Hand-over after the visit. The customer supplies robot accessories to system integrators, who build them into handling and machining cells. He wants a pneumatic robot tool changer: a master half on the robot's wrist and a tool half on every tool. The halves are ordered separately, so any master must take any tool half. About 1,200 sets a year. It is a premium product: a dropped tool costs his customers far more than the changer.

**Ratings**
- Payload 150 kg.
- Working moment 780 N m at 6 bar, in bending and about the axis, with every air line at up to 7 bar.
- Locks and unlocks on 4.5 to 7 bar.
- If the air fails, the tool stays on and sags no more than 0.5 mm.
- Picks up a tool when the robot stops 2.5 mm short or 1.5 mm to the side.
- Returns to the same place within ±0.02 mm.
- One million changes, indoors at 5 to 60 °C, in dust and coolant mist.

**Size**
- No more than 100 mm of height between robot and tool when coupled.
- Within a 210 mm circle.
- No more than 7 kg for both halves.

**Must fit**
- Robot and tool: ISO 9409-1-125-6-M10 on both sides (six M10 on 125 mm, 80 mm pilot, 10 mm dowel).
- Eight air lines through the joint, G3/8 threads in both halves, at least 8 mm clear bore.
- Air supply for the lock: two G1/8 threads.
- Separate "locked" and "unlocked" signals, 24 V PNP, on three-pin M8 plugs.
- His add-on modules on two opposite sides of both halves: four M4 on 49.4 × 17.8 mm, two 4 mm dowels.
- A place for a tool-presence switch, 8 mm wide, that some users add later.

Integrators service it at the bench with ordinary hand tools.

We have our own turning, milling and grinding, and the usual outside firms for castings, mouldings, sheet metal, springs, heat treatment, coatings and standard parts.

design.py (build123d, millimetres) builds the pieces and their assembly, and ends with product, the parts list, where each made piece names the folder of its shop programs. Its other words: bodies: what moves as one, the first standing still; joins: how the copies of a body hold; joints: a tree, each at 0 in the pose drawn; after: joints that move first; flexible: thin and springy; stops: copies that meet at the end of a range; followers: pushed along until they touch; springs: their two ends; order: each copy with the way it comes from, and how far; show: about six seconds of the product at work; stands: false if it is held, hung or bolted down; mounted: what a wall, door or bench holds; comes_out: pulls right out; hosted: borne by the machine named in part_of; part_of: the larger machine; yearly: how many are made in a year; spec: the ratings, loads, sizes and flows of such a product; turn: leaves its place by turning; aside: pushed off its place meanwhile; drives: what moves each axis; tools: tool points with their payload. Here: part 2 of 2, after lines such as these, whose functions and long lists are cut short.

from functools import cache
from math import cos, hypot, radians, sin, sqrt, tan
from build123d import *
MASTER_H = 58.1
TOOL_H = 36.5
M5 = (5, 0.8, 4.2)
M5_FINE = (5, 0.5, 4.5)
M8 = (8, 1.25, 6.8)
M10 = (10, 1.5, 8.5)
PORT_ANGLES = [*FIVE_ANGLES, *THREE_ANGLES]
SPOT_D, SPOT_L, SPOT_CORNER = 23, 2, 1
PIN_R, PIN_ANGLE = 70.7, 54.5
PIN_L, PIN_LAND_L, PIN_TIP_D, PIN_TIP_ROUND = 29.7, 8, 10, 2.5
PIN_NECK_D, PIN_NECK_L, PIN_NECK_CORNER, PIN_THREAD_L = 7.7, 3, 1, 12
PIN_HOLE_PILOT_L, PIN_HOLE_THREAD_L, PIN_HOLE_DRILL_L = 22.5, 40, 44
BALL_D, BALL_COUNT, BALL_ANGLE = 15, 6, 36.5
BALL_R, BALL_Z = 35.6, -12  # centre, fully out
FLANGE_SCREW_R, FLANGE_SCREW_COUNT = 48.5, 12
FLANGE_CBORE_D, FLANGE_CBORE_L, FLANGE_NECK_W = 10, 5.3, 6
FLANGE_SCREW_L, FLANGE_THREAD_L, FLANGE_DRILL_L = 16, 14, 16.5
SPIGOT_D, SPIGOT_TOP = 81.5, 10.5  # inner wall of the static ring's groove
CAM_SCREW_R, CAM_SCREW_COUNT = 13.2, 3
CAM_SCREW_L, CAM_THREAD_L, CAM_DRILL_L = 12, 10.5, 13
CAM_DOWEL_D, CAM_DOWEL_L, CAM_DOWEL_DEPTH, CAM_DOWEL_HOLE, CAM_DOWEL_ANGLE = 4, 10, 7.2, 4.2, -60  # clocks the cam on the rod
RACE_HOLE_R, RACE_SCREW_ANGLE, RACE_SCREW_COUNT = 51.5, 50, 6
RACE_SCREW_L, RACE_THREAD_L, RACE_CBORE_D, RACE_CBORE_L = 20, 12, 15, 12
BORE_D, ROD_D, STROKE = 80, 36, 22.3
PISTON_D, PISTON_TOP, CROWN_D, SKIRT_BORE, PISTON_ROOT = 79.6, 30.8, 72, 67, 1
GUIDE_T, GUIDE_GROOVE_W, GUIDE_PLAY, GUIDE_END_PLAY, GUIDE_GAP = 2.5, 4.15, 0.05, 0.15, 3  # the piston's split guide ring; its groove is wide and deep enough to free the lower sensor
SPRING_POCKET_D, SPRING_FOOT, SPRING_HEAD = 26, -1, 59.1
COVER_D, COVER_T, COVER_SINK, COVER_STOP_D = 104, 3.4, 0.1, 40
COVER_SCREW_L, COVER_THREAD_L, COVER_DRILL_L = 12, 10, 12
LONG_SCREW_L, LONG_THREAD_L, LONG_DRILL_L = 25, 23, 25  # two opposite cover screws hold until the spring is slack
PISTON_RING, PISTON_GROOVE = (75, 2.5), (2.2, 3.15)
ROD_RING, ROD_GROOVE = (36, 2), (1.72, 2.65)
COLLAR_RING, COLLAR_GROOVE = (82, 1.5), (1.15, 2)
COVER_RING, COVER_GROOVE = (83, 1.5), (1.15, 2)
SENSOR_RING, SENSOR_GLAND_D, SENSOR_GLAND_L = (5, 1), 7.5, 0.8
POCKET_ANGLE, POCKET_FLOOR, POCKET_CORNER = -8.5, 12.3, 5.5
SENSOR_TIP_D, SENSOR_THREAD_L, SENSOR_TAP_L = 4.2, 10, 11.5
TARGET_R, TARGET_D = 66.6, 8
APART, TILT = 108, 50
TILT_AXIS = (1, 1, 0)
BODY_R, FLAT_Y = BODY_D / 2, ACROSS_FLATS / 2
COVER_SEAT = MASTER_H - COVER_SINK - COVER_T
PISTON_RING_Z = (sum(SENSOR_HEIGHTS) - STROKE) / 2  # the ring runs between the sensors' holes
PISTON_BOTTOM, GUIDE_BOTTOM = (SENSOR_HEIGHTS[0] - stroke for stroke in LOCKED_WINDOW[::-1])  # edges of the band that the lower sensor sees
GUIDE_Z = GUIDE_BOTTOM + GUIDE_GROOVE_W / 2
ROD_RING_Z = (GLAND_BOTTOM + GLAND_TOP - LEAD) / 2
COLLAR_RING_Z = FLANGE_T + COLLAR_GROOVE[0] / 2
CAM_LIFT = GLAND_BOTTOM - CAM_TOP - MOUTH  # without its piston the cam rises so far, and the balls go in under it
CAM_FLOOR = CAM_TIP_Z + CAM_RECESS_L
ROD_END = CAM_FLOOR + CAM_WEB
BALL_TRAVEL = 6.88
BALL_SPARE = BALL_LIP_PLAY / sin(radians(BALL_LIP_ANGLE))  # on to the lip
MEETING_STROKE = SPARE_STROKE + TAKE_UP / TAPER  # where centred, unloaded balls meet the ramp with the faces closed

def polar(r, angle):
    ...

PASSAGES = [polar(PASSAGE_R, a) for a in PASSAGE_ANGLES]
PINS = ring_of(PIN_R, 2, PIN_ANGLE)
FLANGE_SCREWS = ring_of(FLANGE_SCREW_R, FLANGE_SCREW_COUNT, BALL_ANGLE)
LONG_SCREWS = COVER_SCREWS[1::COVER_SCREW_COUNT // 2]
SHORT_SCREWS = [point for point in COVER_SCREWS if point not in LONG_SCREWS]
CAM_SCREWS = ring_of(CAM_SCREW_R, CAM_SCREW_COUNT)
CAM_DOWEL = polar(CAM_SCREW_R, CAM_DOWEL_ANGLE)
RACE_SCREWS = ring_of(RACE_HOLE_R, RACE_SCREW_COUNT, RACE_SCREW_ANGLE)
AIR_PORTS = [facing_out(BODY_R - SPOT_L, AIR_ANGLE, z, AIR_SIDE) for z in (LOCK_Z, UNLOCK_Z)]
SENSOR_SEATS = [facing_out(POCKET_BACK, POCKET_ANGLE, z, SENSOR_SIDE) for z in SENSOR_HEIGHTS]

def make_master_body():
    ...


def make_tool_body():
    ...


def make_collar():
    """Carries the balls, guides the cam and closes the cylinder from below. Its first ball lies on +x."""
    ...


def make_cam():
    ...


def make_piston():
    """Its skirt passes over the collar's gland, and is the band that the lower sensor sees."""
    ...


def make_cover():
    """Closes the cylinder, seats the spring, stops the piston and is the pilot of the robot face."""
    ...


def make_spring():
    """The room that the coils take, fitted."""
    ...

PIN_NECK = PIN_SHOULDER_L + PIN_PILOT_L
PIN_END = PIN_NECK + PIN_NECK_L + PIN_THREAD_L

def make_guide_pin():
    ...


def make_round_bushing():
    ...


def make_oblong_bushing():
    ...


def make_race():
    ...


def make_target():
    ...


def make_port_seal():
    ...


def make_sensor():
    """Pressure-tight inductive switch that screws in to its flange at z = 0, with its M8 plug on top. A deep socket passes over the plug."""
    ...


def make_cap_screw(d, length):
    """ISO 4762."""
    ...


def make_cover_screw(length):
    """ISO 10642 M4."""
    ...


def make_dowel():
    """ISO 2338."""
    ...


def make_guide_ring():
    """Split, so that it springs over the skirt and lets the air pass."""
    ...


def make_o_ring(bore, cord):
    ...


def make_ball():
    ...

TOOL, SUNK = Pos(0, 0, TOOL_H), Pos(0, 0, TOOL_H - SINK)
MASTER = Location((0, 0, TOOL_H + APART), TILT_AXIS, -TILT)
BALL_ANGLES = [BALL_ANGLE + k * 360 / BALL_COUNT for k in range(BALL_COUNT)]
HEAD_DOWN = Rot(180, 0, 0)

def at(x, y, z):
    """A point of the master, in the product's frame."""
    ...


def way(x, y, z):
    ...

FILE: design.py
if __name__ == "__main__":
    assembly = Compound(children=[
        TOOL * make_tool_body(),  # Tool body-1
        SUNK * make_race(),  # Locking race-1
        *[Pos(x, y, RACE_CBORE_L) * HEAD_DOWN * make_cap_screw(M8[0], RACE_SCREW_L) for x, y in RACE_SCREWS],  # Race screw
        SUNK * Pos(*PINS[1]) * make_round_bushing(),  # Round bushing-1
        SUNK * Pos(*PINS[0]) * Rot(0, 0, PIN_ANGLE) * make_oblong_bushing(),  # Oblong bushing-1
        TOOL * Pos(TARGET_R, 0) * make_target(),  # Sensor target-1
        MASTER * make_master_body(),  # Master body-1
        MASTER * Rot(0, 0, BALL_ANGLE) * make_collar(),  # Ball collar-1
        *[MASTER * Pos(x, y, FLANGE_CBORE_L) * HEAD_DOWN * make_cap_screw(M5[0], FLANGE_SCREW_L) for x, y in FLANGE_SCREWS],  # Collar screw
        MASTER * Pos(0, 0, COLLAR_RING_Z) * make_o_ring(*COLLAR_RING),  # Collar O-ring-1
        MASTER * Pos(0, 0, ROD_RING_Z) * make_o_ring(*ROD_RING),  # Rod O-ring-1
        *[MASTER * Pos(*polar(BALL_R, a), BALL_Z) * make_ball() for a in BALL_ANGLES],  # Ball
        MASTER * make_piston(),  # Piston-1
        MASTER * Pos(0, 0, PISTON_RING_Z) * make_o_ring(*PISTON_RING),  # Piston O-ring-1
        MASTER * Pos(0, 0, GUIDE_Z) * make_guide_ring(),  # Guide ring-1
        MASTER * Pos(*CAM_DOWEL, ROD_END + CAM_DOWEL_DEPTH - CAM_DOWEL_L) * make_dowel(),  # Cam dowel-1
        MASTER * make_cam(),  # Cam-1
        *[MASTER * Pos(x, y, CAM_FLOOR) * HEAD_DOWN * make_cap_screw(M5[0], CAM_SCREW_L) for x, y in CAM_SCREWS],  # Cam screw
        MASTER * Pos(0, 0, SPRING_FOOT) * make_spring(),  # Lock spring-1
        MASTER * make_cover(),  # Cylinder cover-1
        MASTER * Pos(0, 0, COVER_SEAT + COVER_GROOVE[0] / 2) * make_o_ring(*COVER_RING),  # Cover O-ring-1
        *[MASTER * Pos(x, y, COVER_SEAT + COVER_T) * make_cover_screw(COVER_SCREW_L) for x, y in SHORT_SCREWS],  # Cover screw
        *[MASTER * Pos(x, y, COVER_SEAT + COVER_T) * make_cover_screw(LONG_SCREW_L) for x, y in LONG_SCREWS],  # Long cover screw
        *[MASTER * seat.location * make_sensor() for seat in SENSOR_SEATS],  # Lock sensor
        *[MASTER * seat.location * Pos(0, 0, -SENSOR_GLAND_L / 2) * make_o_ring(*SENSOR_RING) for seat in SENSOR_SEATS],  # Sensor O-ring
        *[MASTER * Pos(x, y) * make_guide_pin() for x, y in PINS],  # Guide pin
        *[MASTER * Pos(x, y) * make_port_seal() for x, y in PASSAGES],  # Port seal
    ])


def copies(name, count):
    return [f"{name}-{k + 1}" for k in range(count)]


def o_ring(size):
    return {"bought": "ORING {}x{}".format(*size), "material": "rubber NBR", "finish": "black rubber"}


ALLOY, ANODISED = "aluminium 7075-T6", "#9c927c anodised aluminium"
HARD_STAINLESS = "stainless steel 420"
TRACK_STEEL = "bearing steel 100Cr6"
UP, DOWN = way(0, 0, 1), way(0, 0, -1)
SENSOR_WAY = way(*polar(1, POCKET_ANGLE), 0)
CLAMPING, TORQUE = 14000, 780  # N at 6 bar, N m about the axis
BALLS = [f"ball {k + 1}" for k in range(BALL_COUNT)]

# Supply and signals; the product has no cable or board of its own, and the robot's leads end at its two M8 plugs.
#   Air, 4.5 to 7 bar, from the robot's 5/2 valve, which rests at lock: upper G1/8 port locks, lower one unlocks.
#   The room above the cam is outside the cylinder: it carries no pressure, and breathes by three flats in the cam's guide land.
#   24 V, 0.2 A from the robot's I/O: pins 1 (+) and 3 (0 V) of each sensor; pin 4 is its PNP output.
#   Lock sensor-1 sees the piston's skirt only from 2.6 to 5.8 mm of stroke; a tool is clamped at 4.9. It is off when the piston
#   runs on to its stop (tool missed, lock worn out), and when it has backed onto the safety band.
#   Lock sensor-2 sees the rim from 21.6 mm of stroke; the balls are clear of the race from 21.
#   Both stand 0.4 off the piston. An emergency stop leaves the valve at lock.
# Clamping at 6 bar: 3016 N of air and 119 N of spring, less 80 N for the rings, over tan 6.5 degrees = 26.8 kN,
#   or 14.1 kN with the balls greased (molybdenum disulphide, friction 0.08).
#   The balls press cam and race with 4.9 to 5.2 GPa, and bed in once by less than 0.01 mm.
# The spring pushes with 95 N when out and 204 N when in: 764 MPa at most, 40% of its wire's strength.
# Side loads go from the cam's ground land straight into the collar, and from the piston through its guide ring; the rod touches only its seal.
# At 4.5 bar the lock lifts 2 kN across a gap of 3 mm, and unlocks with 1.5 kN.
# Without air the balls stop on the cam's parallel band: the tool sinks 0.35 mm and stays captive.
# The screws are A4-80. They and the guide pins go in with threadlocker.
product = {
    "name": "Pneumatic robot tool changer, 150 kg",
    "yearly": 1200,
    "part_of": "industrial robot",
    "stands": False,
    "mounted": ["Tool body-1", "Master body-1"],  # on the tool in its rack, and on the robot's wrist
    "pieces": {
        "Master body": {"folder": "master_body", "material": ALLOY, "finish": ANODISED,
                        "threads": [{"male": False, "d": M10[0], "pitch": M10[1], "from": [x, y, PIN_HOLE_PILOT_L], "to": [x, y, PIN_HOLE_THREAD_L]} for x, y in PINS]},
        "Tool body": {"folder": "tool_body", "material": ALLOY, "finish": ANODISED},
        "Piston": {"folder": "piston", "material": ALLOY, "finish": "#8f8c8e anodised aluminium"},
        "Cylinder cover": {"folder": "cylinder_cover", "material": ALLOY, "finish": ANODISED},
        "Ball collar": {"folder": "ball_collar", "material": HARD_STAINLESS, "finish": "stainless steel"},
        "Cam": {"folder": "cam", "material": TRACK_STEEL, "finish": "satin chrome"},
        "Locking race": {"folder": "locking_race", "material": TRACK_STEEL, "finish": "satin chrome"},
        "Guide pin": {"folder": "guide_pin", "material": HARD_STAINLESS, "finish": "stainless steel",
                      "threads": [{"male": True, "d": M10[0], "pitch": M10[1], "from": [0, 0, PIN_NECK + PIN_NECK_L], "to": [0, 0, PIN_END]}]},
        "Round bushing": {"folder": "round_bushing", "material": HARD_STAINLESS, "finish": "stainless steel"},
        "Oblong bushing": {"folder": "oblong_bushing", "material": HARD_STAINLESS, "finish": "stainless steel"},
        "Sensor target": {"folder": "sensor_target", "material": "stainless steel 430", "finish": "stainless steel"},
        "Lock spring": {"folder": "lock_spring", "material": "spring steel", "finish": "blackened steel"},
        "Port seal": {"folder": "port_seal", "material": "rubber NBR", "finish": "black rubber"},
        "Ball": {"bought": f"BALL {BALL_D}", "finish": "chrome"},
        "Collar screw": {"bought": f"ISO4762 M5x{FLANGE_SCREW_L}", "finish": "stainless steel"},
        "Cam screw": {"bought": f"ISO4762 M5x{CAM_SCREW_L}", "finish": "stainless steel"},
        "Race screw": {"bought": f"ISO4762 M8x{RACE_SCREW_L}", "finish": "stainless steel"},
        "Cover screw": {"bought": f"ISO10642 M4x{COVER_SCREW_L}", "finish": "stainless steel"},
        "Long cover screw": {"bought": f"ISO10642 M4x{LONG_SCREW_L}", "finish": "stainless steel"},
        "Cam dowel": {"bought": f"ISO2338 {CAM_DOWEL_D}x{CAM_DOWEL_L}", "finish": "stainless steel"},
        "Guide ring": {"bought": f"split piston guide ring {BORE_D} x {BORE_D - 2 * GUIDE_T:g} x {GUIDE_GROOVE_W - GUIDE_END_PLAY:g}", "material": "acetal (POM)", "finish": "white plastic", "grams": 3.4, "flexible": True},
        "Piston O-ring": o_ring(PISTON_RING),
        "Rod O-ring": o_ring(ROD_RING),
        "Collar O-ring": o_ring(COLLAR_RING),
        "Cover O-ring": o_ring(COVER_RING),
        "Sensor O-ring": o_ring(SENSOR_RING),
        "Lock sensor": {"bought": "inductive proximity sensor M5x0.5, pressure-tight, 1 mm on all metals, 24 V PNP 100 mA, M8 plug", "material": "stainless steel 303", "finish": "stainless steel", "grams": 7,
                        "threads": [{"male": True, "d": M5_FINE[0], "pitch": M5_FINE[1], "from": [0, 0, 0], "to": [0, 0, -SENSOR_THREAD_L]}]},
    },
    "bodies": {
        "tool half": ["Tool body-1"],
        "master": ["Master body-1", "Ball collar-1", "Collar O-ring-1", "Rod O-ring-1", "Cylinder cover-1", "Cover O-ring-1", "Lock spring-1",
                   *copies("Collar screw", FLANGE_SCREW_COUNT), *copies("Cover screw", len(SHORT_SCREWS)), *copies("Long cover screw", len(LONG_SCREWS)),
                   *copies("Lock sensor", 2), *copies("Sensor O-ring", 2), *copies("Guide pin", 2), *copies("Port seal", len(PASSAGES))],
        "piston": ["Piston-1", "Piston O-ring-1", "Guide ring-1", "Cam dowel-1", "Cam-1", *copies("Cam screw", CAM_SCREW_COUNT)],
        **{ball: [copy] for ball, copy in zip(BALLS, copies("Ball", BALL_COUNT))},
    },
    "joins": [
        *[[copy, "Tool body-1", "press"] for copy in ("Round bushing-1", "Oblong bushing-1")],
        ["Sensor target-1", "Tool body-1", "glue"],
        ["Cam dowel-1", "Piston-1", "press"],
        *[[copy, "Master body-1", "snap"] for copy in copies("Port seal", len(PASSAGES))],
    ],
    "joints": [
        {"name": "dock", "type": "turn-slide", "on": "tool half", "moves": "master", "at": at(0, 0, 0), "axis": [0, 0, -1], "about": list(TILT_AXIS),
         "range": {"slide": [0, APART], "turn": [0, TILT]}, "after": {"dock.turn": TILT, "stroke": STROKE}, "hosted": True, "comes_out": True},
        # Air draws the piston back to unlock; air and spring drive it out to lock.
        # Piston and balls are also free to turn
        {"name": "stroke", "type": "slide", "on": "master", "moves": "piston", "at": at(0, 0, PISTON_RING_Z), "axis": UP, "range": [0, STROKE]},
        *[{"name": ball, "type": "slide", "on": "master", "moves": ball, "at": at(*polar(BALL_R, a), BALL_Z), "axis": way(*polar(1, a), 0), "range": [-BALL_TRAVEL, BALL_SPARE]}
          for ball, a in zip(BALLS, BALL_ANGLES)],
    ],
    "stops": [
        {"joint": "stroke", "at": 0, "between": ["Piston-1", "Ball collar-1"]},
        {"joint": "stroke", "at": STROKE, "between": ["Piston-1", "Cylinder cover-1"]},
    ],
    # The cam pushes the balls out. They have no spring: only the race's chamfer and ramp push them back
    "followers": [{"joint": ball, "between": [copy, "Cam-1"], "toward": -1} for ball, copy in zip(BALLS, copies("Ball", BALL_COUNT))],
    "springs": [{"copy": "Lock spring-1", "from": ["master", at(0, 0, SPRING_HEAD)], "to": ["piston", at(0, 0, SPRING_FOOT)]}],
    # Lock stroke at 6 and 7 bar; the unlock stroke has four fifths of it
    "drives": [{"joint": "stroke", "by": ["Master body-1", "Piston-1"], "rated": 3000, "peak": 3500, "speed": 70}],
    "tools": [{"on": "Tool body-1", "at": [0, 0, 0], "payload_kg": 150}],
    "order": [
        {"put": ["Tool body-1"]},
        {"put": ["Round bushing-1", "Oblong bushing-1", "Sensor target-1"], "from": [0, 0, 1], "travel": 20},
        {"put": ["Locking race-1"], "from": [0, 0, 1], "travel": 20},
        {"put": copies("Race screw", RACE_SCREW_COUNT), "from": [0, 0, -1], "travel": 40},
        {"group": "master", "steps": [
            {"put": ["Master body-1"]},
            # The cam goes in first and is held up while the balls are loaded. Let down, it shuts them in, and they carry it:
            # from here on the collar stays nose down, and nothing in it is loose
            {"group": "collar", "steps": [
                {"put": ["Ball collar-1"]},
                {"put": ["Rod O-ring-1", "Collar O-ring-1"], "from": UP, "travel": 20},
                {"put": ["Cam-1"], "from": DOWN, "travel": 25},
                *[{"put": [copy], "path": [way(*polar(-BALL_D - 2, a), 0), way(0, 0, -40)], "aside": {"Cam-1": way(0, 0, CAM_LIFT)}} for copy, a in zip(copies("Ball", BALL_COUNT), BALL_ANGLES)],
            ]},
            {"put": ["@collar"], "from": DOWN, "travel": 30},
            {"put": copies("Collar screw", FLANGE_SCREW_COUNT), "from": DOWN, "travel": 50},
            {"group": "piston", "steps": [
                {"put": ["Piston-1"]},
                {"put": ["Cam dowel-1"], "from": DOWN, "travel": 12},
                {"put": ["Guide ring-1"], "from": DOWN, "travel": 12},
                {"put": ["Piston O-ring-1"], "from": UP, "travel": 12},
            ]},
            {"put": ["@piston"], "from": UP, "travel": 85},
            {"put": ["Lock spring-1"], "from": UP, "travel": 60},
            {"group": "cover", "steps": [{"put": ["Cylinder cover-1"]}, {"put": ["Cover O-ring-1"], "from": DOWN, "travel": 8}]},
            {"put": ["@cover"], "from": UP, "travel": 30},
            # The long screws draw the cover down on the spring, which then holds the piston for the cam's screws
            {"put": copies("Long cover screw", len(LONG_SCREWS)), "from": UP, "travel": 35},
            {"put": copies("Cover screw", len(SHORT_SCREWS)), "from": UP, "travel": 25},
            {"put": copies("Cam screw", CAM_SCREW_COUNT), "from": DOWN, "travel": 25},
            {"put": copies("Sensor O-ring", 2), "from": SENSOR_WAY, "travel": 45},
            {"put": copies("Lock sensor", 2), "from": SENSOR_WAY, "travel": 60},
            {"put": copies("Guide pin", 2), "from": DOWN, "travel": 35},
            {"put": copies("Port seal", len(PASSAGES)), "from": DOWN, "travel": 12},
        ]},
        {"put": ["@master"], "from": [0, 0, 1], "travel": 40},  # the halves are sold apart and meet only on the robot
    ],
    "show": [
        {"move": {"stroke": STROKE}, "seconds": 0.8},
        {"move": {"dock.turn": TILT}, "seconds": 1},
        {"move": {"dock.slide": APART}, "seconds": 1.2},
        {"move": {"stroke": MEETING_STROKE}, "seconds": 0.6},
        {"move": {"stroke": STROKE}, "seconds": 0.6},
        {"move": {"dock.slide": 0}, "seconds": 1},
        {"move": {"dock.turn": 0, "stroke": 0}, "seconds": 1},
    ],
    "spec": {
        "grams": 6800,
        "mates": [["Master body-1", "PCD 125"], ["Tool body-1", "PCD 125"], ["Master body-1", "G3/8"], ["Tool body-1", "G3/8"], ["Master body-1", "G1/8"]],
        "loads": [
            {"in": "Master body-1", "bar": 7},
            *[{"on": copy, "newtons": CLAMPING / BALL_COUNT, "way": DOWN} for copy in copies("Ball", BALL_COUNT)],
            {"on": "Locking race-1", "newtons": CLAMPING, "way": [0, 0, 1]},
            *[{"on": copy, "newtons": 1000 * TORQUE / (2 * PIN_R), "way": way(-y / PIN_R, x / PIN_R, 0), "at": at(x, y, -PIN_LAND_L / 2)} for copy, (x, y) in zip(copies("Guide pin", 2), PINS)],
        ],
        "flows": [
            *[{"of": "air", "bar": 7, "in": at(*polar(BODY_R - SPOT_L - 2, port), MASTER_H / 2), "out": at(x, y, -2), "bore": 8} for port, (x, y) in zip(PORT_ANGLES, PASSAGES)],
            *[{"of": "air", "bar": 7, "in": [x, y, TOOL_H - 7], "out": [*polar(BODY_R - SPOT_L - 2, port), TOOL_H / 2], "bore": 8} for port, (x, y) in zip(PORT_ANGLES, PASSAGES)],
            {"of": "air", "bar": 7, "in": at(*AIR_PORTS[0].offset(-2).origin), "out": at(0, BORE_D / 3, (PISTON_TOP + COVER_SEAT) / 2), "bore": 3},
            {"of": "air", "bar": 7, "in": at(*AIR_PORTS[1].offset(-2).origin), "out": at(0, (SKIRT_BORE + BORE_D) / 4, (SPIGOT_TOP + PISTON_BOTTOM) / 2), "bore": 2},
        ],
    },
}
